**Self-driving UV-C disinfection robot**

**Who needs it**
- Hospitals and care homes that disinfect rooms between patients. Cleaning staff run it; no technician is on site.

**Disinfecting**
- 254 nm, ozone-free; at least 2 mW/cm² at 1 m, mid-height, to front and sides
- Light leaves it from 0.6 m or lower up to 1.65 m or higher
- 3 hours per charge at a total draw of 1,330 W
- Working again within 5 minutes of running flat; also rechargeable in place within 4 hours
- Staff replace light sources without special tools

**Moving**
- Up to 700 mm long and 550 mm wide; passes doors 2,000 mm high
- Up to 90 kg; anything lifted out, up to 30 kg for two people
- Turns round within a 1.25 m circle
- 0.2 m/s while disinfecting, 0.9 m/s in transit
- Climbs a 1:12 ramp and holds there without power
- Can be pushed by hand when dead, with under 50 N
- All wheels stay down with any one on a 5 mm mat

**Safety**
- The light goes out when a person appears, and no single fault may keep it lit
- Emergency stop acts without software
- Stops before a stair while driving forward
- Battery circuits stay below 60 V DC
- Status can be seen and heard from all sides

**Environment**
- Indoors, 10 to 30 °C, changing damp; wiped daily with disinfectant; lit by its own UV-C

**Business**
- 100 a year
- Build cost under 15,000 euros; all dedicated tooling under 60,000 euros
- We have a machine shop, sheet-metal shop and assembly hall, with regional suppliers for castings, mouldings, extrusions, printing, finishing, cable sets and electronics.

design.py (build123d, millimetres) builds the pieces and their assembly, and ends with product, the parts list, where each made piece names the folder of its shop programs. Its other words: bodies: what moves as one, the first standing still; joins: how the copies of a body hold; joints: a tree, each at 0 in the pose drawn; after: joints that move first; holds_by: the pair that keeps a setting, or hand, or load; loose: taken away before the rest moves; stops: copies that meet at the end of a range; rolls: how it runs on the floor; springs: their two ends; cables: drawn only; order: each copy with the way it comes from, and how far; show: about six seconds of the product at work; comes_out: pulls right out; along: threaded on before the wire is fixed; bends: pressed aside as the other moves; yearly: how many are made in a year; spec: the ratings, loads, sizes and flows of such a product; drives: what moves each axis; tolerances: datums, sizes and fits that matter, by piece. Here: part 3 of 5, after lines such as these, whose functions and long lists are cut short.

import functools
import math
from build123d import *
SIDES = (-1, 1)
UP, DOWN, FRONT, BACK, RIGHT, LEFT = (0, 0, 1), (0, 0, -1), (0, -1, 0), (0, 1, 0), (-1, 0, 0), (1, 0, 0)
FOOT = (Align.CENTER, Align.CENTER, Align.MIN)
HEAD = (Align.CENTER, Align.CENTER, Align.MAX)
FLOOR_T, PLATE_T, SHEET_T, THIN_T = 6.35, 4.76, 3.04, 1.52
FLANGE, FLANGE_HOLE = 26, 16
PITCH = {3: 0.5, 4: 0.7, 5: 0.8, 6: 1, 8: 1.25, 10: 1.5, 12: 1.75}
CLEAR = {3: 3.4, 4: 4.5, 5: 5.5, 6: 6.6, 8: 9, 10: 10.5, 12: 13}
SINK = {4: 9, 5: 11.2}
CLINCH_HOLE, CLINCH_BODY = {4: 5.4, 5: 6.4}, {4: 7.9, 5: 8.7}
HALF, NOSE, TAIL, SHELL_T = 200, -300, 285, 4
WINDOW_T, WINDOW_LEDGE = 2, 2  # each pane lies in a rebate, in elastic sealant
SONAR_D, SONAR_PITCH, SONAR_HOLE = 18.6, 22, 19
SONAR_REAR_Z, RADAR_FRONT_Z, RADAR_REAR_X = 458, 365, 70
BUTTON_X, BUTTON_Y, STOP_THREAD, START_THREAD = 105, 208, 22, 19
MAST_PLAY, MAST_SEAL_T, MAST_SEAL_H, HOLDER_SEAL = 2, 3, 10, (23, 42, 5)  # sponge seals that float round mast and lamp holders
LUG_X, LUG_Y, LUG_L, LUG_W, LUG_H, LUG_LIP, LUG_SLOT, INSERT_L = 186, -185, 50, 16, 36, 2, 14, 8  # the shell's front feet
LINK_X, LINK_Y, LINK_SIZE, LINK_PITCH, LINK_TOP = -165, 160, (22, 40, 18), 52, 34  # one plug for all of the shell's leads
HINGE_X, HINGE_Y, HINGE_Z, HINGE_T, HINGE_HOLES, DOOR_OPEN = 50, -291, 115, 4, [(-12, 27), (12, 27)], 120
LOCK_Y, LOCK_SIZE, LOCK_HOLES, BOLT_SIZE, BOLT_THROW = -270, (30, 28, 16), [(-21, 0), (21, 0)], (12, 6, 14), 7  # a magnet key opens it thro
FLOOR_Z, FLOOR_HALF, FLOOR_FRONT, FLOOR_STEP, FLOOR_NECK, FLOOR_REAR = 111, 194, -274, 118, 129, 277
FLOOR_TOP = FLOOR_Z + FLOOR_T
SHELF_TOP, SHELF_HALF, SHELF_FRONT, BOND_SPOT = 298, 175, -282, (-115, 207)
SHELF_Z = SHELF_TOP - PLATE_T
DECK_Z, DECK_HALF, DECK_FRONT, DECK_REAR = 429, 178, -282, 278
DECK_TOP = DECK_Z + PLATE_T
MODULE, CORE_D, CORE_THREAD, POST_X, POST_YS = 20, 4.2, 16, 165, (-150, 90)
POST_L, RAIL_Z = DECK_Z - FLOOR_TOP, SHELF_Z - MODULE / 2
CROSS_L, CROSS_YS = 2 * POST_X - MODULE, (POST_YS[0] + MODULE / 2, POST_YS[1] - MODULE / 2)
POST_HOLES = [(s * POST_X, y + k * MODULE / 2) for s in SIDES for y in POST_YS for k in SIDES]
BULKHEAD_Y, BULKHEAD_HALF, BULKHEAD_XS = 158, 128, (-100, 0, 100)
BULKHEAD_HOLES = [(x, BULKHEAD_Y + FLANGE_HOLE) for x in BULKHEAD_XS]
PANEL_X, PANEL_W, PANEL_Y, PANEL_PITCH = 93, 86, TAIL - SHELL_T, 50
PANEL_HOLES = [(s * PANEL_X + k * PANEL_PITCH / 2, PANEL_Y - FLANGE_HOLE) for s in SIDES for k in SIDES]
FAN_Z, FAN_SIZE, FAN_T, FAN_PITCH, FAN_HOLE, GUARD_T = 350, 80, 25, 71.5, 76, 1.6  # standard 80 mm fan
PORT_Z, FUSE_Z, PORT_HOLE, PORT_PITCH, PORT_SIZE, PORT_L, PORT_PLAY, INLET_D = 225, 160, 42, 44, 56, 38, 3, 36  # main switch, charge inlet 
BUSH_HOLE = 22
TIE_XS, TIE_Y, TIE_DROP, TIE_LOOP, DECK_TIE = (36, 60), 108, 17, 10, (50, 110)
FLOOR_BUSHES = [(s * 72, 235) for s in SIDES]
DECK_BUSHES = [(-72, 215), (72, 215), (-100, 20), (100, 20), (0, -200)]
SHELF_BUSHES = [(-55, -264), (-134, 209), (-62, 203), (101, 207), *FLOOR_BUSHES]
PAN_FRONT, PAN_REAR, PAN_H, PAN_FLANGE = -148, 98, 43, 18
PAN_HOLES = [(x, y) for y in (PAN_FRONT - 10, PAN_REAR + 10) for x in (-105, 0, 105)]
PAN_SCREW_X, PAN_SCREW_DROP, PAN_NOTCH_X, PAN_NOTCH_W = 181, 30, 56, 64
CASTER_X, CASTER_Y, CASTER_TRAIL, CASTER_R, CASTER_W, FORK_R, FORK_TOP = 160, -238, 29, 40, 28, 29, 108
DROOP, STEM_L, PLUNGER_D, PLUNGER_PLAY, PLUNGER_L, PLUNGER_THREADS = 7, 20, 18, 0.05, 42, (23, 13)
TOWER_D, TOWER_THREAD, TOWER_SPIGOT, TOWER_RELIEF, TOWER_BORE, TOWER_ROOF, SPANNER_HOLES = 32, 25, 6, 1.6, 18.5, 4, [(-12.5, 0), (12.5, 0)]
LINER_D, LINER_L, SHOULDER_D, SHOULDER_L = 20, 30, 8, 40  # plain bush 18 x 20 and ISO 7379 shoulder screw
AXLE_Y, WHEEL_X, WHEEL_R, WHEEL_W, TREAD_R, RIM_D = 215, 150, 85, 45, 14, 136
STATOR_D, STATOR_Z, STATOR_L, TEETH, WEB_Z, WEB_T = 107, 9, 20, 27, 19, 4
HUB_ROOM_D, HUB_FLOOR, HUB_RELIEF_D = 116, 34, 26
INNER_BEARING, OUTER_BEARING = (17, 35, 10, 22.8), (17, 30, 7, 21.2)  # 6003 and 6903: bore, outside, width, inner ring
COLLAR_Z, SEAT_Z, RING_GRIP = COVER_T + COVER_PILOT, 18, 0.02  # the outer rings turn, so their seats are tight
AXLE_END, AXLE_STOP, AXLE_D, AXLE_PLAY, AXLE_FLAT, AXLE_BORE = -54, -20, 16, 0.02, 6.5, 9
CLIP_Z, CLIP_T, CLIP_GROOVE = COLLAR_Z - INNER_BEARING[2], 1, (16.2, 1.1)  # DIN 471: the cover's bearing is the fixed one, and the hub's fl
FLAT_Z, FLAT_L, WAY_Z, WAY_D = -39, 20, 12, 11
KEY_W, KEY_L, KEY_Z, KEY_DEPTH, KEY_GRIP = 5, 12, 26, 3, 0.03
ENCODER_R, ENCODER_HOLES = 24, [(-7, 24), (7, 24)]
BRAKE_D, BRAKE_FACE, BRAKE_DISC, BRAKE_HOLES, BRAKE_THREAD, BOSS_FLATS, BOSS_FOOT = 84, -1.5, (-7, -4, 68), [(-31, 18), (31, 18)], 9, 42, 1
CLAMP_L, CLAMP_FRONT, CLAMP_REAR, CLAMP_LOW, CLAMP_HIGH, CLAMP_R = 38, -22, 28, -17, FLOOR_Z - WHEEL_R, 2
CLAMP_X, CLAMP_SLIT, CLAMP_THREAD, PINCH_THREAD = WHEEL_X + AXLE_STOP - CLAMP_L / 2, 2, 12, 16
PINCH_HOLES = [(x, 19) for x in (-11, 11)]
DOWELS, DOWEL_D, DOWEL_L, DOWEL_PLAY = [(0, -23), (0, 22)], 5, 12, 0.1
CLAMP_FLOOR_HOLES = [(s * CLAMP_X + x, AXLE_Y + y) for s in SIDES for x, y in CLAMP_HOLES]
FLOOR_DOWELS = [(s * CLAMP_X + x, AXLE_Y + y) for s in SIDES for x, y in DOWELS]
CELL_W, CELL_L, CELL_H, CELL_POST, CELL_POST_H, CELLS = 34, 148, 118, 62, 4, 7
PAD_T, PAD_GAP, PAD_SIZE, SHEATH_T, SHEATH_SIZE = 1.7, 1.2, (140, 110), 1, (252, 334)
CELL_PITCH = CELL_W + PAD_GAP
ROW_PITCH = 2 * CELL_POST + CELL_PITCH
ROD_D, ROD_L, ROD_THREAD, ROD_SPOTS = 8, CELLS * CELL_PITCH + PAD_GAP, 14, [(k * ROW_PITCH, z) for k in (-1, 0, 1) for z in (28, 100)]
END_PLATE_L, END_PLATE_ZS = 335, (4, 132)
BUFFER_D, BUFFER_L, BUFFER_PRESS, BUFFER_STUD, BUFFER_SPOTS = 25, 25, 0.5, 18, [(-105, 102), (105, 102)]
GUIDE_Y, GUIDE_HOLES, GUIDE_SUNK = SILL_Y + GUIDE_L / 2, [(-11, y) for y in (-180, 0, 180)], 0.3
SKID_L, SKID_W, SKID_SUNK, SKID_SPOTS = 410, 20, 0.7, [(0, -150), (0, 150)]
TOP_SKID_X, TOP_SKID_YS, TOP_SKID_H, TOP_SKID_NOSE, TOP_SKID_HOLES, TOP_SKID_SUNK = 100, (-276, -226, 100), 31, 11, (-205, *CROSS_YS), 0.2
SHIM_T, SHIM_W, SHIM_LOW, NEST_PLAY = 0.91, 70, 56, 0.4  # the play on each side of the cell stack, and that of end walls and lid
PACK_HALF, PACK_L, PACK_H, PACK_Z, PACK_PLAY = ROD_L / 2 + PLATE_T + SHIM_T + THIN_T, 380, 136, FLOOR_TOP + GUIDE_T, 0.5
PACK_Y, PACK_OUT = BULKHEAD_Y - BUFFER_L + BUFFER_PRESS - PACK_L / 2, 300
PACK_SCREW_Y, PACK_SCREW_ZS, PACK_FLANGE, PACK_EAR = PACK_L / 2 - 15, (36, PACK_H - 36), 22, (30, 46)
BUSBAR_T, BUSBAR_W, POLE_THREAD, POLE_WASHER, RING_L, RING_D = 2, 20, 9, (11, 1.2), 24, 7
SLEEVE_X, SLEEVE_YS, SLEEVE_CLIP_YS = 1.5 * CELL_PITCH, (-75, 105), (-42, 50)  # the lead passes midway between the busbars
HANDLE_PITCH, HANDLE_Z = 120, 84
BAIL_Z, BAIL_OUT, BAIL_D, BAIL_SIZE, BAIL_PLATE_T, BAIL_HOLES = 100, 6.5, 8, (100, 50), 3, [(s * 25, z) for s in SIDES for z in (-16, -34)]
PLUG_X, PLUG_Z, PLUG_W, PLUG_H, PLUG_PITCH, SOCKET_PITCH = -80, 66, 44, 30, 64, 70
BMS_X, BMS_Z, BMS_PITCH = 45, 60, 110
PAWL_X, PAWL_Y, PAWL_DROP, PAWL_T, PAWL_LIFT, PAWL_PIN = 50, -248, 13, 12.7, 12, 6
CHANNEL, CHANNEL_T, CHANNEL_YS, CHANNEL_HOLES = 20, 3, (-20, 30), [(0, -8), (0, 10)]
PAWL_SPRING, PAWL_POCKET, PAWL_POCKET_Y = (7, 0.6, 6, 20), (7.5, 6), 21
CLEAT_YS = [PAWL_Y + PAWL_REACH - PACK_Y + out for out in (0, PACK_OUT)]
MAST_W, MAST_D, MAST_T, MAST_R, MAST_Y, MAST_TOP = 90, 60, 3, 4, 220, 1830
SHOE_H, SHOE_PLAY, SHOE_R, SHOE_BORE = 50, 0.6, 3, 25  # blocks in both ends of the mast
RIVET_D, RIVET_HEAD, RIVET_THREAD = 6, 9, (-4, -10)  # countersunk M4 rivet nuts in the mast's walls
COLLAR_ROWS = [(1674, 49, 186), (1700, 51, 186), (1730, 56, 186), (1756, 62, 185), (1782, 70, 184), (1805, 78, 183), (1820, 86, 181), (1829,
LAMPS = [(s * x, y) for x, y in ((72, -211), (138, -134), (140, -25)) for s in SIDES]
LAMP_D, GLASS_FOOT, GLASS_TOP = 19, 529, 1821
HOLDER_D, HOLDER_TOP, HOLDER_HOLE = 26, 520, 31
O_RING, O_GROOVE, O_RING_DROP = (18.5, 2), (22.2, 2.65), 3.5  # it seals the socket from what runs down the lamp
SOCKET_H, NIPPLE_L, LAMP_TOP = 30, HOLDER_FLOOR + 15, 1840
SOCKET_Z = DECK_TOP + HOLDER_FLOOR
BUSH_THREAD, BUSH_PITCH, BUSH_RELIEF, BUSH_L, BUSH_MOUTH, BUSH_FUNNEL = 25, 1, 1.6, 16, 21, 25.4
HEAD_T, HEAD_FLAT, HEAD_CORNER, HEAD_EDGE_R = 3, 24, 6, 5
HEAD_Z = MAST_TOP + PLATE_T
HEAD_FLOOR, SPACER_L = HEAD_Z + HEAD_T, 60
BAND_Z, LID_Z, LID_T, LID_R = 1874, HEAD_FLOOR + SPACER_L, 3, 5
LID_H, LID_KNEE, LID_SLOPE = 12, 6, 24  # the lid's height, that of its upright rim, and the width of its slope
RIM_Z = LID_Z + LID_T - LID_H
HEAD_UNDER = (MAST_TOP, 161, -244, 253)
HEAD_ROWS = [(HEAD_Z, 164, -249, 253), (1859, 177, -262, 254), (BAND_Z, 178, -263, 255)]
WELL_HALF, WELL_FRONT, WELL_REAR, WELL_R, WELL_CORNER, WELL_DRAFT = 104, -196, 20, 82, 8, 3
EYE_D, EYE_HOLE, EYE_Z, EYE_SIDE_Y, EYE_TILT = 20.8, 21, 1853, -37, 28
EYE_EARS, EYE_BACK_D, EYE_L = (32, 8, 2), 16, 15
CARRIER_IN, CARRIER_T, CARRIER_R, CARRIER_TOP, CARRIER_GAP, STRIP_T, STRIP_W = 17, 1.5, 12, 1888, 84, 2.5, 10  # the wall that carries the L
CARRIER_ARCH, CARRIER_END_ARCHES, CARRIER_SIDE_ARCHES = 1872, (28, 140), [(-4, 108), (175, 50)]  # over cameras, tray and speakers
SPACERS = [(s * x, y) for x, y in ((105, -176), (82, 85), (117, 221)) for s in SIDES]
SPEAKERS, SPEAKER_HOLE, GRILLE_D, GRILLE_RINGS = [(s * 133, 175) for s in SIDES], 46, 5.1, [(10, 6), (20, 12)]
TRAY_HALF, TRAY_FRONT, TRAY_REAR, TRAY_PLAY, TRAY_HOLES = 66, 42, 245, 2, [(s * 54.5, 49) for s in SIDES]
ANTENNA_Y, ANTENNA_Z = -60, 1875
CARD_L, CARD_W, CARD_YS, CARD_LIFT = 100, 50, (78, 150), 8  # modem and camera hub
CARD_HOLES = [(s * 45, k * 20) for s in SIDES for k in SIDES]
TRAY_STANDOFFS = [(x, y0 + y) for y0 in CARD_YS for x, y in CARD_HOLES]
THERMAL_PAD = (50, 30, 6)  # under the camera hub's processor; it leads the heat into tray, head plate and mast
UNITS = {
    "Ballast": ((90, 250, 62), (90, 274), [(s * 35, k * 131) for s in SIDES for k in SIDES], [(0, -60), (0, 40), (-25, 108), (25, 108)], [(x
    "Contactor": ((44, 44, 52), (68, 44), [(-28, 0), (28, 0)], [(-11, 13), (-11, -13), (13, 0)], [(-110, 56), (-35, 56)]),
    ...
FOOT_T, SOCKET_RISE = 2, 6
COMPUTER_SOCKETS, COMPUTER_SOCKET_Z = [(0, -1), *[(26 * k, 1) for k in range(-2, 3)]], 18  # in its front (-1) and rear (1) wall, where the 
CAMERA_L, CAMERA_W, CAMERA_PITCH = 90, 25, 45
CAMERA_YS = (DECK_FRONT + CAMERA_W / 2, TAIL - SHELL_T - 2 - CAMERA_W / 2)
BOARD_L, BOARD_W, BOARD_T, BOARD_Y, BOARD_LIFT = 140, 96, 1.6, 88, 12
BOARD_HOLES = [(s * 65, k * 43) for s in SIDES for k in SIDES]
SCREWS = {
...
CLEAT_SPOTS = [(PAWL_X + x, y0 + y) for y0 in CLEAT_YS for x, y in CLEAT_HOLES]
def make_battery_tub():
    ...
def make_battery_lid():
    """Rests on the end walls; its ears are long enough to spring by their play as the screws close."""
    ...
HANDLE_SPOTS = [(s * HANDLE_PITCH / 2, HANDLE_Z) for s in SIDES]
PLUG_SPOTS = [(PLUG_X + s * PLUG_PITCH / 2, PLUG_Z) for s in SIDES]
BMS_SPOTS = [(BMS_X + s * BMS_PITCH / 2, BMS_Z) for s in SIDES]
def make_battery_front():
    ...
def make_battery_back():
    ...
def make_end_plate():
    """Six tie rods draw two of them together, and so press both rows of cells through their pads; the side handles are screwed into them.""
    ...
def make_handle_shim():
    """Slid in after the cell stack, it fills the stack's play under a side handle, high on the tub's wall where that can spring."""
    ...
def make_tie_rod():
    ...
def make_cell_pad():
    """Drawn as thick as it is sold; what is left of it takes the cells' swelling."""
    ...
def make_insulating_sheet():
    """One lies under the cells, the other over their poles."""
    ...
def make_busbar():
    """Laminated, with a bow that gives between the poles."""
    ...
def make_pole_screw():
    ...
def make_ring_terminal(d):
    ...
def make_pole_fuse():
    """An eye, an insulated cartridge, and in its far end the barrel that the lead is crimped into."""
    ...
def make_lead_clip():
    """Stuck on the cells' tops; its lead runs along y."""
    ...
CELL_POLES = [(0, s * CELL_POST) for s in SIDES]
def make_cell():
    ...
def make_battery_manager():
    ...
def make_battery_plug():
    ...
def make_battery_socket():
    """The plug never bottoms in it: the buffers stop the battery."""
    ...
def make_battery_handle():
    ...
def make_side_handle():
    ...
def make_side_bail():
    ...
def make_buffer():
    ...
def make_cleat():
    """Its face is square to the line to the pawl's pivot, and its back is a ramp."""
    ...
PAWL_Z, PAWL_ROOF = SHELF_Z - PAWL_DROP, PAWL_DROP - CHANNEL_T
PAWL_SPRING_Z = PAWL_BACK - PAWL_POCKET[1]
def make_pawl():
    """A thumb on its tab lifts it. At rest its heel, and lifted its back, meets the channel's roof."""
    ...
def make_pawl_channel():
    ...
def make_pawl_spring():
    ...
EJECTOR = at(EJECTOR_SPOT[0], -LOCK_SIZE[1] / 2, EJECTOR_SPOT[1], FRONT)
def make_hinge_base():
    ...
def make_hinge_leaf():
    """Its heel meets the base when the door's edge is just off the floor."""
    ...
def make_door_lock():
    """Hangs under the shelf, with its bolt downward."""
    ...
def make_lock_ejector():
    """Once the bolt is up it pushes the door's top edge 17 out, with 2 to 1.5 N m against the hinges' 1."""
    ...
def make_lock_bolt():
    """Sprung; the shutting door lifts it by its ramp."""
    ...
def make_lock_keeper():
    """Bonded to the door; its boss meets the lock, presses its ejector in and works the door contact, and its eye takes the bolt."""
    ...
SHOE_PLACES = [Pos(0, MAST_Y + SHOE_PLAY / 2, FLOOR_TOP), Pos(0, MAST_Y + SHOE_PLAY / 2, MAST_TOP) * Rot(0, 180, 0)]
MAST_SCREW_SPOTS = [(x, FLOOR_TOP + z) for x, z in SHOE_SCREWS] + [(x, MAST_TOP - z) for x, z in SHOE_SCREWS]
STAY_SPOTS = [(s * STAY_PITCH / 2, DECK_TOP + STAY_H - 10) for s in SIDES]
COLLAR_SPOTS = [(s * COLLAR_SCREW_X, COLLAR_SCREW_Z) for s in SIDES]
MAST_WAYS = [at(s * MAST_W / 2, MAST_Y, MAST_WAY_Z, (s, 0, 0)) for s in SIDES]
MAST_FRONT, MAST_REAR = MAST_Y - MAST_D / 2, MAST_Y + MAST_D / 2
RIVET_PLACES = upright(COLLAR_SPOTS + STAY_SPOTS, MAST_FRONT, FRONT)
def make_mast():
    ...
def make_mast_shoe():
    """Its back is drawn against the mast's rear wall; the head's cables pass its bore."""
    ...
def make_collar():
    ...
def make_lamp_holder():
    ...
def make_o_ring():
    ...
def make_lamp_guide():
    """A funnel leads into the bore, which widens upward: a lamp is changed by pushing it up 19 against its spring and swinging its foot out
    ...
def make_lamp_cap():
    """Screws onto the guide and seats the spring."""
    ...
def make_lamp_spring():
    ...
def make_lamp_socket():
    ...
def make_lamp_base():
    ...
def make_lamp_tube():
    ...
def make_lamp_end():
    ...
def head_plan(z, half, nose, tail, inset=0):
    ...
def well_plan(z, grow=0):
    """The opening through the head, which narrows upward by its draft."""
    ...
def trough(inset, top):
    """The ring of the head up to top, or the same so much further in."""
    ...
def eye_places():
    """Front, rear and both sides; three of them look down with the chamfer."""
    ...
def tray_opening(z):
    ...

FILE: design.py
@functools.cache
def make_head_shell():
    with BuildPart() as shell:
        add(trough(0, LID_Z))
        add(trough(HEAD_T, LID_Z + 1), mode=Mode.SUBTRACT)
        with BuildPart(mode=Mode.SUBTRACT):
            extrude(head_plan(*HEAD_ROWS[-1], -10), amount=30, dir=UP)
            extrude(well_plan(BAND_Z, 20), amount=30, dir=UP, mode=Mode.SUBTRACT)
        extrude(tray_opening(HEAD_Z), amount=HEAD_T + 1, dir=UP, mode=Mode.SUBTRACT)
        for points, d in ((LAMPS, BUSH_THREAD + 1), (SPACERS, CLEAR[5]), (SPEAKERS, SPEAKER_HOLE)):
            holes(level(points, HEAD_FLOOR + 1), d, HEAD_T + 2)
        holes([place * Pos(0, 0, 3) for place in eye_places()], EYE_HOLE, 11)
    return shell.part


GRILLE = [(0, 0)] + [(r * math.cos(2 * math.pi * k / n), r * math.sin(2 * math.pi * k / n)) for r, n in GRILLE_RINGS for k in range(n)]
GRILLE_HOLES = [(x0 + x, y0 + y) for x0, y0 in SPEAKERS for x, y in GRILLE]


@functools.cache
def make_head_plate():
    with BuildPart() as plate:
        extrude(head_plan(0, *HEAD_UNDER[1:]), amount=PLATE_T, dir=UP)
        extrude(well_plan(0), amount=PLATE_T, dir=UP, mode=Mode.SUBTRACT)
        for points, d in ((LAMPS, BUSH_THREAD), (SPACERS, 4.8), (TRAY_HOLES, 4), (MAST_HOLES, CLEAR[8]), ([(0, MAST_Y)], SHOE_BORE + 2), (GRILLE_HOLES, GRILLE_D)):
            holes(level(points, PLATE_T), d, PLATE_T)
    return plate.part


@functools.cache
def make_head_tray():
    """A channel that carries the boards and stiffens the head plate where it leaves the mast."""
    t = SHEET_T
    x = TRAY_HALF - t / 2
    with BuildPart() as tray:
        extrude(Plane.XZ.offset(-TRAY_REAR) * folded([(-x, FLANGE), (-x, t / 2), (x, t / 2), (x, FLANGE)], t), amount=TRAY_REAR - TRAY_FRONT, dir=FRONT)
        for points, d in ((MAST_HOLES, CLEAR[8]), ([(0, MAST_Y)], BUSH_HOLE), (TRAY_STANDOFFS, 4.2), (TRAY_HOLES, CLEAR[4])):
            holes(level(points, t), d, t)
    return tray.part


BAND_T, BAND_GAP = 3, 0.6


@functools.cache
def make_light_band():
    """An opal strip, bent round the head; its ends meet at the rear."""
    with BuildPart() as band:
        extrude(head_plan(0, *HEAD_ROWS[-1][1:]), amount=RIM_Z - BAND_Z, dir=UP)
        extrude(head_plan(0, *HEAD_ROWS[-1][1:], BAND_T), amount=RIM_Z - BAND_Z, dir=UP, mode=Mode.SUBTRACT)
        block(0, HEAD_ROWS[-1][3], 0, (BAND_GAP, 10, RIM_Z - BAND_Z), mode=Mode.SUBTRACT)
    return band.part


def carrier_wall(outside, inside, height):
    """A wall round the head between two distances from the light carrier's outer face, open at the rear."""
    _, half, nose, tail = HEAD_ROWS[-1]
    for grow, mode in ((outside, Mode.ADD), (inside, Mode.SUBTRACT)):
        inset = CARRIER_IN - grow
        extrude(plan(0, half - inset, nose + inset, tail - inset, half - HEAD_FLAT - inset, CARRIER_R + grow), amount=height, dir=UP, mode=mode)
    block(0, tail - CARRIER_IN, 0, (CARRIER_GAP, 20, height), mode=Mode.SUBTRACT)


@functools.cache
def make_light_carrier():
    """A white wall, bonded to the head's floor; the strip on its outside shines across 11 of air onto the band."""
    _, half, nose, tail = HEAD_ROWS[-1]
    arch = CARRIER_ARCH - HEAD_FLOOR
    with BuildPart() as carrier:
        carrier_wall(0, -CARRIER_T, CARRIER_TOP - HEAD_FLOOR)
        for y, width in zip((nose + CARRIER_IN, tail - CARRIER_IN), CARRIER_END_ARCHES):
            block(0, y, 0, (width, 10, arch), mode=Mode.SUBTRACT)
        for y, length in CARRIER_SIDE_ARCHES:
            block(0, y, 0, (2 * half, length, arch), mode=Mode.SUBTRACT)
    return carrier.part


@functools.cache
def make_led_strip():
    with BuildPart() as strip:
        carrier_wall(STRIP_T, 0, STRIP_W)
    return strip.part


@functools.cache
def crown(inset, foot):
    """The lid as a full body from foot upward, or the same so much further in."""
    knee = RIM_Z + LID_KNEE - 0.8 * inset
    rows = [(foot, inset - 0.02 * (RIM_Z - foot)), (knee, inset + 0.02 * (knee - RIM_Z)), (RIM_Z + LID_H - inset, LID_SLOPE + 0.1 * inset)]
    with BuildPart(mode=Mode.PRIVATE) as body:
        loft([head_plan(z, *HEAD_ROWS[-1][1:], back) for z, back in rows], ruled=True)
        fillet(body.edges().filter_by_position(Axis.Z, knee - 0.1, knee + 0.1), LID_R - inset)
    return body.part


@functools.cache
def make_head_lid():
    with BuildPart() as lid:
        add(crown(0, RIM_Z))
        add(crown(LID_T, RIM_Z - 1), mode=Mode.SUBTRACT)
        extrude(well_plan(LID_Z), amount=LID_T + 1, both=True, mode=Mode.SUBTRACT)
        countersunk(level(SPACERS, LID_Z + LID_T), 4, LID_T)
    return lid.part


@functools.cache
def make_fisheye_camera():
    """Its two ears lie on the inside of the head's wall and set its depth; behind them it is slim and round, and passes the lamp caps."""
    shoulder = -HEAD_T - EYE_EARS[2]
    with BuildPart() as camera:
        turned([(0, 1), (8, 0.6), (14, -0.6), (EYE_D, -0.6), (EYE_D, shoulder), (EYE_BACK_D, shoulder), (EYE_BACK_D, -EYE_L), (0, -EYE_L)])
        block(0, 0, shoulder, EYE_EARS)
    return camera.part


@functools.cache
def make_speaker():
    with BuildPart() as speaker:
        turned([(44, 0), (52, 0), (52, 3), (30, 11), (26, 11), (26, 18), (0, 18), (0, 7), (20, 7)])
    return speaker.part


@functools.cache
def make_card(shield):
    """A bought board with a shield can and a row of sockets along each long edge."""
    with BuildPart() as card:
        Box(CARD_L, CARD_W, BOARD_T, align=FOOT)
        block(0, 0, BOARD_T, shield)
        for s in SIDES:
            block(0, s * 20, BOARD_T, (76, 8, SOCKET_RISE))
        holes(level(CARD_HOLES, BOARD_T), 3.2, BOARD_T)
    return card.part


@functools.cache
def make_thermal_pad():
    """Drawn as thick as it is sold; the board presses it onto the tray."""
    with BuildPart() as pad:
        Box(*THERMAL_PAD, align=FOOT)
    return pad.part


@functools.cache
def make_antenna():
    with BuildPart() as antenna:
        Box(14, 80, 1, align=HEAD)
        block(0, 0, -1, (6, 6, 3), HEAD)
    return antenna.part


# ---------------------------------------------------------------- Electrical units

@functools.cache
def make_unit(name):
    """A case on a foot plate, with keyed sockets; power units have cooling grooves."""
    (length, width, height), foot, screws, sockets, _ = UNITS[name]
    with BuildPart() as unit:
        with BuildSketch():
            RectangleRounded(length, width, 3)
        extrude(amount=height)
        with BuildSketch():
            RectangleRounded(*foot, 3)
        extrude(amount=FOOT_T)
        if name in ("Ballast", "Main converter", "Computer"):
            with Locations(*[(s * length / 2, 0, z) for s in SIDES for z in range(8, height - 4, 6)]):
                Box(6, width, 3, mode=Mode.SUBTRACT)
        for x, y in sockets:
            block(x, y, height, (14, 10, SOCKET_RISE))
            block(x, y + 5, height, (3, 2, SOCKET_RISE))
        if name == "Computer":
            for x, k in COMPUTER_SOCKETS:
                block(x, k * width / 2, COMPUTER_SOCKET_Z - 5, (14, 2 * SOCKET_RISE, 10))
        if name == "Motor driver":
            block(0, -width / 2, 8, (140, 2 * SOCKET_RISE, 18))
        holes(level(screws, FOOT_T), CLEAR[4], FOOT_T)
    return unit.part


@functools.cache
def make_interface_board():
    with BuildPart() as board:
        with BuildSketch():
            RectangleRounded(BOARD_L, BOARD_W, 3)
            with Locations(*BOARD_HOLES):
                Circle(1.6, mode=Mode.SUBTRACT)
        extrude(amount=BOARD_T)
    return board.part


@functools.cache
def make_depth_camera():
    """Looks along -y, and hangs by two M3 threads 45 apart."""
    with BuildPart() as camera:
        with BuildSketch(Plane.XZ):
            with Locations((0, -CAMERA_W / 2)):
                RectangleRounded(CAMERA_L, CAMERA_W, 9)
        extrude(amount=CAMERA_W / 2, both=True)
        holes(upright([(x, -CAMERA_W / 2) for x in (-32, -18, 5, 18)], -CAMERA_W / 2, FRONT), 9, 1)
        holes(level([(s * CAMERA_PITCH / 2, 0) for s in SIDES], 0), 3, 7)
    return camera.part


@functools.cache
def make_ultrasonic_sensor():
    cans = [(s * SONAR_PITCH / 2, 0) for s in SIDES]
    with BuildPart() as sensor:
        block(0, 0, -SHELL_T, (50, 24, 8), HEAD)
        disc(-SHELL_T, 0, SONAR_D, centres=cans)
        disc(-1, 0, 12, Mode.SUBTRACT, cans)
    return sensor.part


@functools.cache
def make_radar():
    with BuildPart() as radar:
        block(0, 0, -SHELL_T, (44, 30, 8), HEAD)
    return radar.part

@functools.cache
def make_fan():
    with BuildPart() as fan:
        with BuildSketch():
            RectangleRounded(FAN_SIZE, FAN_SIZE, 4)
            Circle(FAN_HOLE / 2, mode=Mode.SUBTRACT)
        extrude(amount=FAN_T)
        disc(0, FAN_T - 2, 32)
        for angle in (0, 90):
            Box(FAN_HOLE + 1, 3, 2, rotation=(0, 0, angle), align=FOOT)
        with Locations((0, 0, FAN_T / 2)):
            with PolarLocations(25.5, 7):
                Box(21, 18, 1.2, rotation=(40, 0, 0))
        holes(level(square(FAN_PITCH), FAN_T), CLEAR[4], FAN_T)
    return fan.part


@functools.cache
def make_fan_guard():
    with BuildPart() as guard:
        with BuildSketch():
            for r in range(FAN_HOLE // 2, 5, -7):
                Circle(r)
                Circle(r - GUARD_T, mode=Mode.SUBTRACT)
            for angle in (45, -45):
                Rectangle(FAN_PITCH * math.sqrt(2), GUARD_T, rotation=angle)
            with Locations(*square(FAN_PITCH)):
                Circle(4)
                Circle(CLEAR[4] / 2, mode=Mode.SUBTRACT)
        extrude(amount=GUARD_T)
    return guard.part


def port_body():
    with BuildSketch(mode=Mode.PRIVATE) as flange:
        RectangleRounded(PORT_SIZE, PORT_SIZE, 5)
    extrude(flange.sketch, amount=3, dir=UP)
    disc(-PORT_L, 0, PORT_HOLE - 2)
    holes(level(square(PORT_PITCH), 3), CLEAR[4], 3)


@functools.cache
def make_main_switch():
    with BuildPart() as switch:
        port_body()
        disc(-10, 3, 8.1, Mode.SUBTRACT)
        disc(-10.1, -6.9, 14.2, Mode.SUBTRACT)
    return switch.part


@functools.cache
def make_switch_knob():
    with BuildPart() as knob:
        disc(-10, 3, 8)
        disc(-10, -7, 14)
        disc(3, 6, 34)
        block(0, 0, 6, (8, 33, 9))
    return knob.part


@functools.cache
def make_charge_inlet():
    """Its contacts are sleeves, deep in an insulating boss; the pins are on the charger's plug."""
    with BuildPart() as inlet:
        port_body()
        disc(3, 9, INLET_D)
        turned([(25, -12), (30, -12), (30, 9), (25, 9)], Mode.SUBTRACT)
        block(0, 14, -12, (4, 4, 21))
        disc(-12, 9, 4.5, Mode.SUBTRACT, [(-6, 2), (6, 2)])
        disc(-12, 9, 2.5, Mode.SUBTRACT, [(-3, -7), (3, -7)])
    return inlet.part


@functools.cache
def make_inlet_cap():
    with BuildPart() as cap:
        disc(3, 11, INLET_D + 4)
        block(0, 0, 11, (16, 3, 4))
        disc(3, 9, INLET_D - 1, Mode.SUBTRACT)
    return cap.part


@functools.cache
def make_fuse_box():
    """Blade fuses under a screw cap with a grip."""
    with BuildPart() as box:
        port_body()
        disc(3, 10, 40)
        block(0, 0, 10, (6, 36, 5))
    return box.part


STOP_TRAVEL, STOP_GROOVE_ZS = 3, (9, 15)


@functools.cache
def make_stop_switch():
    """For a standard 22 mm panel hole."""
    with BuildPart() as switch:
        turned([(0, -42), (20, -42), (20, -14), (STOP_THREAD, -14), (STOP_THREAD, 0), (30, 0), (30, 9), (10.1, 9), (10.1, -12), (0, -12)])
    return switch.part


@functools.cache
def make_stop_button():
    with BuildPart() as button:
        turned([(0, -8), (10, -8), (10, 9 + STOP_TRAVEL), (30.4, 9 + STOP_TRAVEL), (30.4, 3.5), (38, 3.5), (41, 21), (52, 27), (52, 33), (0, 34)])
        fillet(button.edges().filter_by(GeomType.CIRCLE).group_by(Axis.Z)[-1], 4)
        for z in STOP_GROOVE_ZS:
            turned([(38, z), (42, z - 1.5), (42, z + 1.5)], Mode.SUBTRACT)
    return button.part


@functools.cache
def make_start_button():
    with BuildPart() as button:
        turned([(0, -30), (17, -30), (17, -14), (START_THREAD, -14), (START_THREAD, 0), (23, 0), (23, 5), (20, 7), (15, 7), (15, 8), (0, 8)])
    return button.part


# ---------------------------------------------------------------- Standard parts

@functools.cache
def make_screw(name):
    standard, d, length = SCREWS[name]
    tip = [(d, 0.6 * PITCH[d] - length), (d - 1.2 * PITCH[d], -length), (0, -length)]
    if standard == "ISO4026":
        top, head = 0, [(d, 0)]
    elif standard == "ISO10642":
        top, head = 0, [(SINK[d], 0), (d, (d - SINK[d]) / 2)]
    else:
        across, top = SCREW_HEADS[standard][d]
        crown = [(0.5 * across, top), (0.8 * across, 0.62 * top), (across, 0.15 * top)] if standard == "ISO7380" else [(across - 1, top), (across, top - 0.5)]
        head = [*crown, (across, 0), (d, 0)]
    with BuildPart() as screw:
        turned([(0, top), *head, *tip])
        with BuildSketch(Plane.XY.offset(top)):
            RegularPolygon({"ISO4026": 3, "ISO4762": d * 0.8}.get(standard, KEYS[d]) / 2, 6, major_radius=False)
        extrude(amount=-0.35 * d, mode=Mode.SUBTRACT)
    return screw.part


@functools.cache
def make_nut(d, flats, height, ring=0):
    with BuildPart() as nut:
        with BuildSketch():
            RegularPolygon(flats / 2, 6, major_radius=False)
        extrude(amount=height)
        if ring:
            disc(height, height + ring, flats - 1.5)
        disc(0, height + ring, d, Mode.SUBTRACT)
    return nut.part


@functools.cache
def make_sleeve(bore, outside, z0, z1):
    """A washer, standoff or insert."""
    with BuildPart() as sleeve:
        disc(z0, z1, outside)
        disc(z0, z1, bore, Mode.SUBTRACT)
    return sleeve.part


@functools.cache
def make_cable_bush():
    with BuildPart() as bush:
        turned([(BUSH_HOLE - 2, 1.5), (BUSH_HOLE + 4, 1.5), (BUSH_HOLE + 4, 0), (BUSH_HOLE, 0), (BUSH_HOLE, -7), (BUSH_HOLE - 1, -8), (BUSH_HOLE - 2.6, -8), (BUSH_HOLE - 2.6, 1)])
    return bush.part


@functools.cache
def make_clinch_nut(d):
    with BuildPart() as nut:
        turned([(d, -0.9), (CLINCH_HOLE[d], -0.9), (CLINCH_HOLE[d], 0), (CLINCH_BODY[d], 0), (CLINCH_BODY[d], 2), (d, 2)])
    return nut.part


@functools.cache
def make_rivet_nut():
    """As set in the mast's wall, flush with its face."""
    start, end = RIVET_THREAD
    with BuildPart() as nut:
        turned([(RIVET_HEAD, 0), (RIVET_D, (RIVET_D - RIVET_HEAD) / 2), (RIVET_D, -MAST_T), (8, -MAST_T), (8, start), (RIVET_D, start), (RIVET_D, end), (4, end), (4, start), (5, start), (5, 0)])
    return nut.part


@functools.cache
def make_tie_mount():
    """Screwed in under a plate; its tie closes round cables that run along y."""
    with BuildPart() as mount:
        disc(0, 6, 4)
        with BuildSketch():
            RegularPolygon(4, 6, major_radius=False)
        extrude(amount=TIE_LOOP / 2 + 0.5 - TIE_DROP)
        with Locations(at(0, 0, -TIE_DROP, BACK)):
            Cylinder(TIE_LOOP / 2 + 1.2, 4.8)
            Cylinder(TIE_LOOP / 2, 4.8, mode=Mode.SUBTRACT)
    return mount.part


@functools.cache
def make_dowel(d, length):
    with BuildPart() as dowel:
        disc(0, length, d)
        chamfer(dowel.edges().filter_by(GeomType.CIRCLE), d / 10)
    return dowel.part


# ---------------------------------------------------------------- Where the pieces stand. Of each pair the robot's right comes first

WHEELS = [Plane((s * WHEEL_X, AXLE_Y, WHEEL_R), x_dir=(0, s, 0), z_dir=(s, 0, 0)).location for s in SIDES]
CLAMPS = [Pos(s * CLAMP_X, AXLE_Y, WHEEL_R) for s in SIDES]
PANELS = [Pos(s * PANEL_X, PANEL_Y, FLOOR_TOP) * Rot(0, 0, 180) for s in SIDES]
FANS = [at(s * PANEL_X, PANEL_Y - SHEET_T, FAN_Z, FRONT) for s in SIDES]
LUGS = [Pos(x, y, FLOOR_TOP) * Rot(0, 0, 0 if x > 0 else 180) for x, y in LUG_HOLES]
HINGES = [Pos(s * HINGE_X, HINGE_Y, HINGE_Z) for s in SIDES]
PORT_PLACES = [at(s * PANEL_X, PANEL_Y, z, BACK) for s in SIDES for z in (PORT_Z, FUSE_Z)]
SWITCH, MAIN_FUSES, INLET, LAMP_FUSES = PORT_PLACES
TOP_SKIDS = [Pos(s * TOP_SKID_X, 0, SHELF_Z) for s in SIDES]
LOCK, PAWL, LINK = Pos(0, LOCK_Y, SHELF_Z), Pos(PAWL_X, PAWL_Y, PAWL_Z), Pos(LINK_X, LINK_Y, DECK_TOP)
BOND = at(*BOND_SPOT, SHELF_Z, DOWN) * Rot(0, 0, -90)
FLARES = [Pos(s * HALF, NOSE) * Rot(0, 0, 45 * s - 45) for s in SIDES]
RADARS = [at(0, NOSE, RADAR_FRONT_Z, FRONT), at(RADAR_REAR_X, TAIL, SONAR_REAR_Z, BACK)]
START, STOP = (on_deck(s * BUTTON_X, BUTTON_Y, 0.05) for s in SIDES)
PACK = Pos(0, PACK_Y, PACK_Z)
BUFFERS = upright([(x, PACK_Z + z) for x, z in BUFFER_SPOTS], BULKHEAD_Y, FRONT)
END_PLATES = [PACK * side for side in side_planes(ROD_L / 2, 0)]
PLUG = PACK * at(PLUG_X, PACK_L / 2, PLUG_Z, BACK)
SOCKET = at(PLUG_X, BULKHEAD_Y + SHEET_T, PACK_Z + PLUG_Z, BACK)
CELL_XS, CELL_ROWS, CELL_Z = [(k - (CELLS - 1) / 2) * CELL_PITCH for k in range(CELLS)], [s * ROW_PITCH / 2 for s in SIDES], THIN_T + SHEATH_T
PAD_XS = [(k - CELLS / 2) * CELL_PITCH for k in range(CELLS + 1)]
BUSBAR_Z = CELL_Z + CELL_H + CELL_POST_H
# The series chain runs along the front row of cells, across, and back along the rear row
BUSBARS = [*[Pos(x + CELL_PITCH / 2, y - s * CELL_POST * (-1) ** k, BUSBAR_Z) for s, y in zip(SIDES, CELL_ROWS) for k, x in enumerate(CELL_XS[:-1])],
           Pos(CELL_XS[-1], sum(CELL_ROWS) / 2, BUSBAR_Z) * Rot(0, 0, 90)]
POLES_OF_PACK = [(x, y + dy) for y in CELL_ROWS for x in CELL_XS for _, dy in CELL_POLES]
PACK_ENDS = [(CELL_XS[0], y + s * CELL_POST) for s, y in zip(SIDES, CELL_ROWS)]
LEAD_CLIPS = [*[Pos(-SLEEVE_X, y, CELL_Z + CELL_H) for y in SLEEVE_CLIP_YS], Pos(0, SLEEVE_YS[1], CELL_Z + CELL_H) * Rot(0, 0, 90)]
WELL_LEAN = math.tan(math.radians(WELL_DRAFT))
ANTENNAS = [at(s * (WELL_HALF + HEAD_T - (ANTENNA_Z - HEAD_Z) * WELL_LEAN), ANTENNA_Y, ANTENNA_Z, (-s, 0, -WELL_LEAN)) * Rot(0, 0, 90) for s in SIDES]
BOARD_Z, CARD_Z, PANEL_NUT_H = DECK_Z + BOARD_LIFT, HEAD_Z + CARD_LIFT, 4


def seats(host, *places):
    return [(host, place) for place in places]


def pack_seats(host, k, spots):
    """In the flanges and the wall of the battery's front (-1) or rear (1) end."""
    flanges = [at(s * (END_WALL_HALF - SHEET_T), k * PACK_SCREW_Y, z, (-s, 0, 0)) for s in SIDES for z in PACK_SCREW_ZS]
    return seats(host, *[PACK * place for place in flanges + upright(spots, k * (PACK_L / 2 - SHEET_T), (0, -k, 0))])


# Clinch nuts by thread: the copy that each is pressed into, and its place
CLINCH_SEATS = {
    5: [*seats("Bulkhead-1", *level(BULKHEAD_HOLES, FLOOR_TOP + SHEET_T), *level(BULKHEAD_HOLES, SHELF_Z - SHEET_T, DOWN)),
        *[(f"Rear panel-{1 + (x > 0)}", at(x, y, z, way)) for x, y in PANEL_HOLES for z, way in ((FLOOR_TOP + SHEET_T, UP), (DECK_Z - SHEET_T, DOWN))],
        *[(f"Rear panel-{1 + (x > 0)}", at(x, PANEL_Y - SHEET_T, z, FRONT)) for x, z in TAIL_SPOTS]],
    4: [*seats("Bulkhead-1", *[SOCKET * at(s * SOCKET_PITCH / 2, 0, -SHEET_T, DOWN) for s in SIDES]),
        *[(f"Rear panel-{1 + (port.position.X > 0)}", port * at(x, y, -SHEET_T, DOWN)) for port in PORT_PLACES for x, y in square(PORT_PITCH)],
        *[(f"Pan end-{n}", at(s * PAN_SCREW_X, y + k * (THIN_T + SHEET_T), FLOOR_Z - PAN_SCREW_DROP, (0, k, 0))) for n, s in enumerate(SIDES, 1) for y, k in ((PAN_FRONT, 1), (PAN_REAR, -1))],
        *pack_seats("Battery front-1", -1, []), *pack_seats("Battery back-1", 1, PLUG_SPOTS)],
}


def units(name, z, way=UP):
    return [place * make_unit(name) for place in level(UNITS[name][4], z, way)]


def screws(name, places):
    return [place * make_screw(name) for place in places]


def each(places, piece):
    return [place * piece for place in places]


if __name__ == "__main__":
    assembly = Compound(children=[
        Pos(0, 0, FLOOR_Z) * make_floor_plate(),  # Floor plate-1
        *[Pos(s * POST_X, y, FLOOR_TOP) * Rot(0, 0, 180 * (y > 0)) * make_post() for s in SIDES for y in POST_YS],  # Post
        *screws("Post screw", level(POST_HOLES, FLOOR_Z, DOWN)),  # Post screw
        *[at(0, y, RAIL_Z, (1, 0, 0)) * make_cross_rail() for y in CROSS_YS],  # Cross rail
        *screws("Rail screw", [at(s * (POST_X + MODULE / 2), y, RAIL_Z, (s, 0, 0)) for s in SIDES for y in CROSS_YS]),  # Rail screw
        Pos(0, BULKHEAD_Y, FLOOR_TOP) * make_bulkhead(),  # Bulkhead-1
        *each(PANELS, make_rear_panel()),  # Rear panel
        *[place * make_clinch_nut(5) for _, place in CLINCH_SEATS[5]],  # M5 clinch nut
        *[place * make_clinch_nut(4) for _, place in CLINCH_SEATS[4]],  # M4 clinch nut
        *screws("Foot screw", level(BULKHEAD_HOLES + PANEL_HOLES, FLOOR_Z, DOWN)),  # Foot screw
        Pos(0, 0, SHELF_Z) * make_shelf(),  # Shelf-1
        *each(TOP_SKIDS, make_top_skid()),  # Top skid
        *screws("Shelf screw, thread lock", [skid * p * Pos(0, 0, -TOP_SKID_SUNK) for skid in TOP_SKIDS for p in TOP_SKID_PLACES]),  # Shelf screw, thread lock
        Pos(0, 0, DECK_Z) * make_lamp_deck(),  # Lamp deck-1
        *screws("Deck screw", level(POST_HOLES, DECK_TOP)),  # Deck screw
        *screws("Panel screw", level(PANEL_HOLES, DECK_TOP) + level(BULKHEAD_HOLES, SHELF_TOP)),  # Panel screw
        *each(level(FLOOR_BUSHES, FLOOR_TOP) + level(DECK_BUSHES, DECK_TOP) + MAST_WAYS + [at(0, MAST_Y, HEAD_Z + SHEET_T)] + level(SHELF_BUSHES, SHELF_TOP), make_cable_bush()),  # Cable bush
        *each(level(TIES, FLOOR_Z) + level([DECK_TIE], DECK_Z), make_tie_mount()),  # Tie mount
        Pos(0, 0, FLOOR_Z) * make_belly_pan(),  # Belly pan-1
        *[Pos(s * FLOOR_HALF, (PAN_FRONT + PAN_REAR) / 2, FLOOR_Z) * Rot(0, 0, 90 - 90 * s) * make_pan_end() for s in SIDES],  # Pan end
        *screws("Pan end screw", [at(s * PAN_SCREW_X, y, FLOOR_Z - PAN_SCREW_DROP, way) for y, way in ((PAN_FRONT, FRONT), (PAN_REAR, BACK)) for s in SIDES]),  # Pan end screw
        *screws("Pan screw", level(PAN_HOLES, FLOOR_Z - THIN_T, DOWN)),  # Pan screw

        *each(CLAMPS, make_axle_clamp()),  # Axle clamp
        *each(level(FLOOR_DOWELS, FLOOR_Z - DOWEL_L / 2), make_dowel(DOWEL_D, DOWEL_L)),  # Clamp dowel
        *screws("Clamp screw, thread lock", level(CLAMP_FLOOR_HOLES, FLOOR_TOP)),  # Clamp screw, thread lock
        *screws("Pinch screw", [c * p for c in CLAMPS for p in level(PINCH_HOLES, CLAMP_LOW, DOWN)]),  # Pinch screw
        *screws("Axle set screw, thread lock", [c * at(0, 0, -AXLE_FLAT - SCREWS["Axle set screw, thread lock"][2], DOWN) for c in CLAMPS]),  # Axle set screw, thread lock
        *each(WHEELS, make_axle()),  # Axle
        *each([w * WAY for w in WHEELS], make_sleeve(WAY_D - 1.4, WAY_D - 0.05, -6, 0)),  # Way bush
        *each([w * Pos(0, 0, AXLE_END) for w in WHEELS], make_sleeve(AXLE_BORE - 1, AXLE_BORE - 0.05, -2, 8)),  # Axle bush
        *each([w * Pos(0, 0, KEY_Z) for w in WHEELS], make_key()),  # Key
        *each(WHEELS, make_motor_stator()),  # Motor stator
        *each(WHEELS, make_encoder_head()),  # Encoder head
        *screws("Encoder screw, thread lock", [w * p for w in WHEELS for p in level(ENCODER_HOLES, WEB_Z + WEB_T)]),  # Encoder screw, thread lock
        *each(WHEELS, make_motor_rotor()),  # Motor rotor
        *each(WHEELS, make_wheel_hub()),  # Wheel hub
        *each(WHEELS, make_tyre()),  # Tyre
        *each(WHEELS, make_hub_cover()),  # Hub cover
        *each([w * Pos(0, 0, COLLAR_Z) for w in WHEELS], make_encoder_ring()),  # Encoder ring
        *screws("Cover screw, thread lock", [w * p for w in WHEELS for p in level(COVER_HOLES, 0, DOWN)]),  # Cover screw, thread lock
        *each([w * Pos(0, 0, COLLAR_Z - INNER_BEARING[2]) for w in WHEELS], make_bearing_ring(INNER_BEARING, False)),  # Cover bearing inner ring
        *each([w * Pos(0, 0, COLLAR_Z - INNER_BEARING[2]) for w in WHEELS], make_bearing_ring(INNER_BEARING, True)),  # Cover bearing outer ring
        *each([w * Pos(0, 0, HUB_FLOOR) for w in WHEELS], make_bearing_ring(OUTER_BEARING, False)),  # Hub bearing inner ring
        *each([w * Pos(0, 0, HUB_FLOOR) for w in WHEELS], make_bearing_ring(OUTER_BEARING, True)),  # Hub bearing outer ring
        *each([w * Pos(0, 0, CLIP_Z) for w in WHEELS], make_circlip()),  # Circlip
        *each(WHEELS, make_brake_body()),  # Brake body
        *each(WHEELS, make_brake_disc()),  # Brake disc
        *each([w * Rot(0, 0, 90 - 90 * s) for s, w in zip(SIDES, WHEELS)], make_brake_lever()),  # Brake lever
        *screws("Brake screw, thread lock", [w * p for w in WHEELS for p in level(BRAKE_HOLES, AXLE_STOP - CLAMP_L, DOWN)]),  # Brake screw, thread lock

        *each(level(CASTERS, 0), make_caster_stem()),  # Caster stem
        *each(level(CASTERS, 0), make_caster_fork()),  # Caster fork
        *[at(x, y + CASTER_TRAIL, CASTER_R, (1, 0, 0)) * make_caster_wheel() for x, y in CASTERS],  # Caster wheel
        *each(level(CASTERS, FLOOR_TOP), make_caster_tower()),  # Caster tower
        *each(level(CASTERS, FLOOR_TOP - TOWER_SPIGOT), make_sleeve(PLUNGER_D, LINER_D, 0, LINER_L)),  # Tower bush
        *each(level(CASTERS, FLOOR_Z), make_caster_plunger()),  # Caster plunger
        *each(level(CASTERS, FLOOR_Z + PLUNGER_L), make_caster_spring()),  # Caster spring
        *each(level(CASTERS, FLOOR_Z + PLUNGER_L), make_shoulder_screw()),  # Stop screw, thread lock

        *each(GUIDE_PLACES, make_battery_guide()),  # Battery guide
        *screws("Guide screw, thread lock", level(GUIDE_FLOOR_HOLES, PACK_Z - GUIDE_SUNK)),  # Guide screw, thread lock
        Pos(0, SKID_Y, FLOOR_TOP) * make_battery_skid(),  # Battery skid-1
        *screws("Skid screw, thread lock", level(SKID_HOLES, PACK_Z - SKID_SUNK)),  # Skid screw, thread lock
        SOCKET * make_battery_socket(),  # Battery socket-1
        *screws("Socket screw", [SOCKET * Pos(s * SOCKET_PITCH / 2, 0, 3) for s in SIDES]),  # Socket screw
        *each(BUFFERS, make_buffer()),  # Buffer
        *each([b * at(0, 0, -SHEET_T, DOWN) for b in BUFFERS], make_nut(6, 10, 5.2, 1.8)),  # Buffer nut
        PAWL * make_pawl_channel(),  # Pawl channel-1
        PAWL * make_pawl(),  # Pawl-1
        PAWL * at(-CHANNEL / 2, 0, 0, (1, 0, 0)) * make_dowel(PAWL_PIN, CHANNEL),  # Pawl pin-1
        PAWL * Pos(0, PAWL_POCKET_Y, PAWL_SPRING_Z) * make_pawl_spring(),  # Pawl spring-1
        *screws("Channel screw, thread lock", level(CHANNEL_SHELF_HOLES, SHELF_Z - CHANNEL_T, DOWN)),  # Channel screw, thread lock
        PACK * make_battery_tub(),  # Battery tub-1
        PACK * make_battery_front(),  # Battery front-1
        PACK * make_battery_back(),  # Battery back-1
        PACK * make_battery_lid(),  # Battery lid-1
        *screws("Pack screw, thread lock", [PACK * p for p in pack_side_places(PACK_HALF, PACK_SCREW_ZS[:1]) + pack_side_places(PACK_HALF + NEST_PLAY + THIN_T, PACK_SCREW_ZS[1:])]),  # Pack screw, thread lock
        *[PACK * Pos(0, 0, z) * make_insulating_sheet() for z in (THIN_T, END_PLATE_ZS[1])],  # Insulating sheet
        *each(END_PLATES, make_end_plate()),  # End plate
        *each([plate * Pos(0, 0, PLATE_T) for plate in END_PLATES], make_handle_shim()),  # Handle shim
        *[PACK * at(0, y, z, (1, 0, 0)) * make_tie_rod() for y, z in ROD_SPOTS],  # Tie rod
        *screws("Rod screw", [plate * p for plate in END_PLATES for p in level(ROD_SPOTS, PLATE_T)]),  # Rod screw
        *[PACK * Pos(x, y, CELL_Z + CELL_H / 2) * make_cell_pad() for x in PAD_XS for y in CELL_ROWS],  # Cell pad
        *[PACK * Pos(x, y, CELL_Z) * make_cell() for x in CELL_XS for y in CELL_ROWS],  # Cell
        *each([PACK * p for p in BUSBARS], make_busbar()),  # Busbar
        PACK * Pos(*PACK_ENDS[0], BUSBAR_Z) * make_pole_fuse(),  # Pole fuse-1
        PACK * Pos(*PACK_ENDS[1], BUSBAR_Z) * make_ring_terminal(5),  # Ring terminal-1
        *each([PACK * p for p in LEAD_CLIPS], make_lead_clip()),  # Lead clip
        *each([PACK * p for p in level(POLES_OF_PACK, BUSBAR_Z + BUSBAR_T)], make_pole_screw()),  # Pole screw
        PACK * at(BMS_X, PACK_L / 2 - SHEET_T, BMS_Z, FRONT) * make_battery_manager(),  # Battery manager-1
        PLUG * make_battery_plug(),  # Battery plug-1
        *screws("Plug screw", [PACK * p for p in upright(PLUG_SPOTS, PACK_L / 2 + 3, BACK) + upright(BMS_SPOTS, PACK_L / 2, BACK)]),  # Plug screw
        PACK * at(0, -PACK_L / 2, HANDLE_Z, FRONT) * make_battery_handle(),  # Battery handle-1
        *screws("Handle screw", [PACK * p for p in upright(HANDLE_SPOTS, SHEET_T - PACK_L / 2, BACK)]),  # Handle screw
        *each([PACK * p for p in SIDE_HANDLES], make_side_handle()),  # Side handle
        *each([PACK * p for p in SIDE_HANDLES], make_side_bail()),  # Side handle bail
        *screws("Side handle screw, thread lock", [PACK * side * p for side in SIDE_HANDLES for p in level(BAIL_HOLES, BAIL_PLATE_T)]),  # Side handle screw, thread lock
        *[PACK * Pos(PAWL_X, y, PACK_H + THIN_T) * make_cleat() for y in CLEAT_YS],  # Cleat
        *screws("Cleat screw, thread lock", [PACK * p for p in level(CLEAT_SPOTS, PACK_H, DOWN)]),  # Cleat screw, thread lock

        *units("Ballast", SHELF_TOP),  # Ballast
        *units("Contactor", SHELF_TOP),  # Contactor
        *units("Inrush limiter", SHELF_TOP),  # Inrush limiter
        *units("Main converter", SHELF_TOP),  # Main converter
        *units("Stop converter", SHELF_TOP),  # Stop converter
        *units("Safety relay", SHELF_TOP),  # Safety relay
        *screws("Unit screw", level(unit_holes(*SHELF_UNITS), SHELF_TOP + FOOT_T)),  # Unit screw
        BOND * make_ring_terminal(4),  # Bonding terminal-1
        *screws("Bonding screw", [BOND * Pos(0, 0, BUSBAR_T)]),  # Bonding screw
        *units("Motor driver", FLOOR_Z, DOWN),  # Motor driver
        *units("Gyroscope", FLOOR_Z, DOWN),  # Gyroscope
        *screws("Driver screw", level(unit_holes("Motor driver", "Gyroscope"), FLOOR_Z - FOOT_T, DOWN)),  # Driver screw
        *units("Computer", DECK_TOP),  # Computer
        *screws("Computer screw", level(unit_holes("Computer"), DECK_TOP + FOOT_T)),  # Computer screw
        LINK * make_link_socket(),  # Shell socket-1
        *screws("Link screw", level(LINK_HOLES, DECK_TOP + FOOT_T)),  # Link screw
        *each(level(BOARD_STANDOFFS, DECK_Z), make_sleeve(3, 4.2, 0, BOARD_LIFT)),  # Board standoff

        Pos(0, BOARD_Y, BOARD_Z) * make_interface_board(),  # Interface board-1
        *screws("Board screw", level(BOARD_STANDOFFS, BOARD_Z + BOARD_T)),  # Board screw
        *[Pos(0, y, DECK_Z) * Rot(0, 0, 180 * (y > 0)) * make_depth_camera() for y in CAMERA_YS],  # Depth camera
        *screws("Camera screw", level(CAMERA_HOLES, DECK_TOP)),  # Camera screw
        *each(FANS, make_fan()),  # Fan
        *screws("Fan screw", [f * at(x, y, -SHEET_T, DOWN) for f in FANS for x, y in square(FAN_PITCH)]),  # Fan screw
        *each([f * Pos(0, 0, FAN_T) for f in FANS], make_fan_guard()),  # Fan guard
        *each([f * Pos(x, y, FAN_T + GUARD_T) for f in FANS for x, y in square(FAN_PITCH)], make_nut(4, 7, 3.2, 1.8)),  # Fan nut

        make_base_shell(),  # Base shell-1
        make_mast_fairing(),  # Mast fairing-1
        make_mast_seal(),  # Mast seal-1
        *each([on_deck(x, y, -SHELL_T) for x, y in LAMPS], make_sleeve(*HOLDER_SEAL[:2], -HOLDER_SEAL[2], 0)),  # Holder seal
        LINK * make_link_plug(),  # Shell plug-1
        *screws("Tail screw, thread lock", upright(TAIL_SPOTS, TAIL, BACK)),  # Tail screw, thread lock
        *each([p * Pos(0, 0, -WINDOW_T) for p in WINDOW_PLACES], make_window()),  # Window
        *each(SONAR_PLACES, make_ultrasonic_sensor()),  # Ultrasonic sensor
        *each(RADARS, make_radar()),  # Radar
        *each(FLARES, make_cliff_holder()),  # Cliff holder
        *each([flare * CLIFF for flare in FLARES], make_cliff_sensor()),  # Cliff sensor
        *each(LUGS, make_shell_lug()),  # Shell lug
        *each(level(LUG_HOLES, FLOOR_TOP, DOWN), make_sleeve(4, 5, -INSERT_L, 0)),  # Lug insert
        *screws("Lug screw", level(LUG_HOLES, FLOOR_Z, DOWN)),  # Lug screw
        STOP * make_stop_switch(),  # Emergency stop switch-1
        STOP * make_stop_button(),  # Emergency stop button-1
        on_deck(BUTTON_X, BUTTON_Y, -SHELL_T - PANEL_NUT_H) * make_nut(STOP_THREAD, 27, PANEL_NUT_H),  # Stop nut-1
        START * make_start_button(),  # Start button-1
        on_deck(-BUTTON_X, BUTTON_Y, -SHELL_T - PANEL_NUT_H) * make_nut(START_THREAD, 22, PANEL_NUT_H),  # Start nut-1
        SWITCH * make_main_switch(),  # Main switch-1
        SWITCH * make_switch_knob(),  # Switch knob-1
        INLET * make_charge_inlet(),  # Charge inlet-1
        INLET * make_inlet_cap(),  # Inlet cap-1
        MAIN_FUSES * make_fuse_box(),  # Main fuse box-1
        LAMP_FUSES * make_fuse_box(),  # Lamp fuse box-1
        *screws("Port screw", [p * Pos(x, y, 3) for p in PORT_PLACES for x, y in square(PORT_PITCH)]),  # Port screw
        make_battery_door(),  # Battery door-1
        *each(HINGES, make_hinge_base()),  # Hinge base
        *each(HINGES, make_hinge_leaf()),  # Hinge leaf
        *screws("Hinge screw", level(HINGE_FLOOR_HOLES, FLOOR_Z, DOWN)),  # Hinge screw
        LOCK * make_door_lock(),  # Door lock-1
        LOCK * make_lock_bolt(),  # Lock bolt-1
        LOCK * EJECTOR * make_lock_ejector(),  # Lock ejector-1
        *screws("Lock screw", level(LOCK_SHELF_HOLES, SHELF_Z - 3, DOWN)),  # Lock screw
        LOCK * make_lock_keeper(),  # Lock keeper-1

        Pos(0, MAST_Y, FLOOR_TOP) * make_mast(),  # Mast-1
        *each(RIVET_PLACES, make_rivet_nut()),  # Rivet nut
        *each(SHOE_PLACES, make_mast_shoe()),  # Mast shoe
        *screws("Shoe screw, thread lock", level(MAST_HOLES, FLOOR_Z, DOWN) + level(MAST_HOLES, HEAD_Z + SHEET_T)),  # Shoe screw, thread lock
        *screws("Mast screw", upright(MAST_SCREW_SPOTS, MAST_REAR, BACK)),  # Mast screw
        Pos(0, MAST_FRONT, DECK_TOP) * make_mast_stay(),  # Mast stay-1
        *screws("Stay screw", level(STAY_HOLES, DECK_TOP + SHEET_T)),  # Stay screw
        *screws("Stay wall screw", upright(STAY_SPOTS, MAST_FRONT - SHEET_T, FRONT)),  # Stay wall screw
        make_collar(),  # Collar-1
        *screws("Collar screw", upright(COLLAR_SPOTS, COLLAR_ROWS[0][2], FRONT)),  # Collar screw

        *each(level(LAMPS, DECK_TOP), make_lamp_holder()),  # Lamp holder
        *each(level(LAMPS, HOLDER_TOP - O_RING_DROP), make_o_ring()),  # Lamp seal
        *each(level(LAMPS, SOCKET_Z), make_lamp_socket()),  # Lamp socket
        *each(level(LAMPS, DECK_Z, DOWN), make_sleeve(10.5, 20, 0, 2)),  # Socket washer
        *each(level(LAMPS, DECK_Z - 2, DOWN), make_nut(10, 16, 5)),  # Socket nut
        *each(level(LAMPS, SOCKET_Z + SOCKET_H), make_lamp_base()),  # Lamp base
        *each(level(LAMPS, GLASS_FOOT), make_lamp_tube()),  # UV lamp
        *each(level(LAMPS, GLASS_TOP), make_lamp_end()),  # Lamp end
        *each(level(LAMPS, MAST_TOP), make_lamp_guide()),  # Lamp guide
        *each(level(LAMPS, LAMP_TOP), make_lamp_spring()),  # Lamp spring
        *each(level(LAMPS, HEAD_FLOOR), make_lamp_cap()),  # Lamp cap
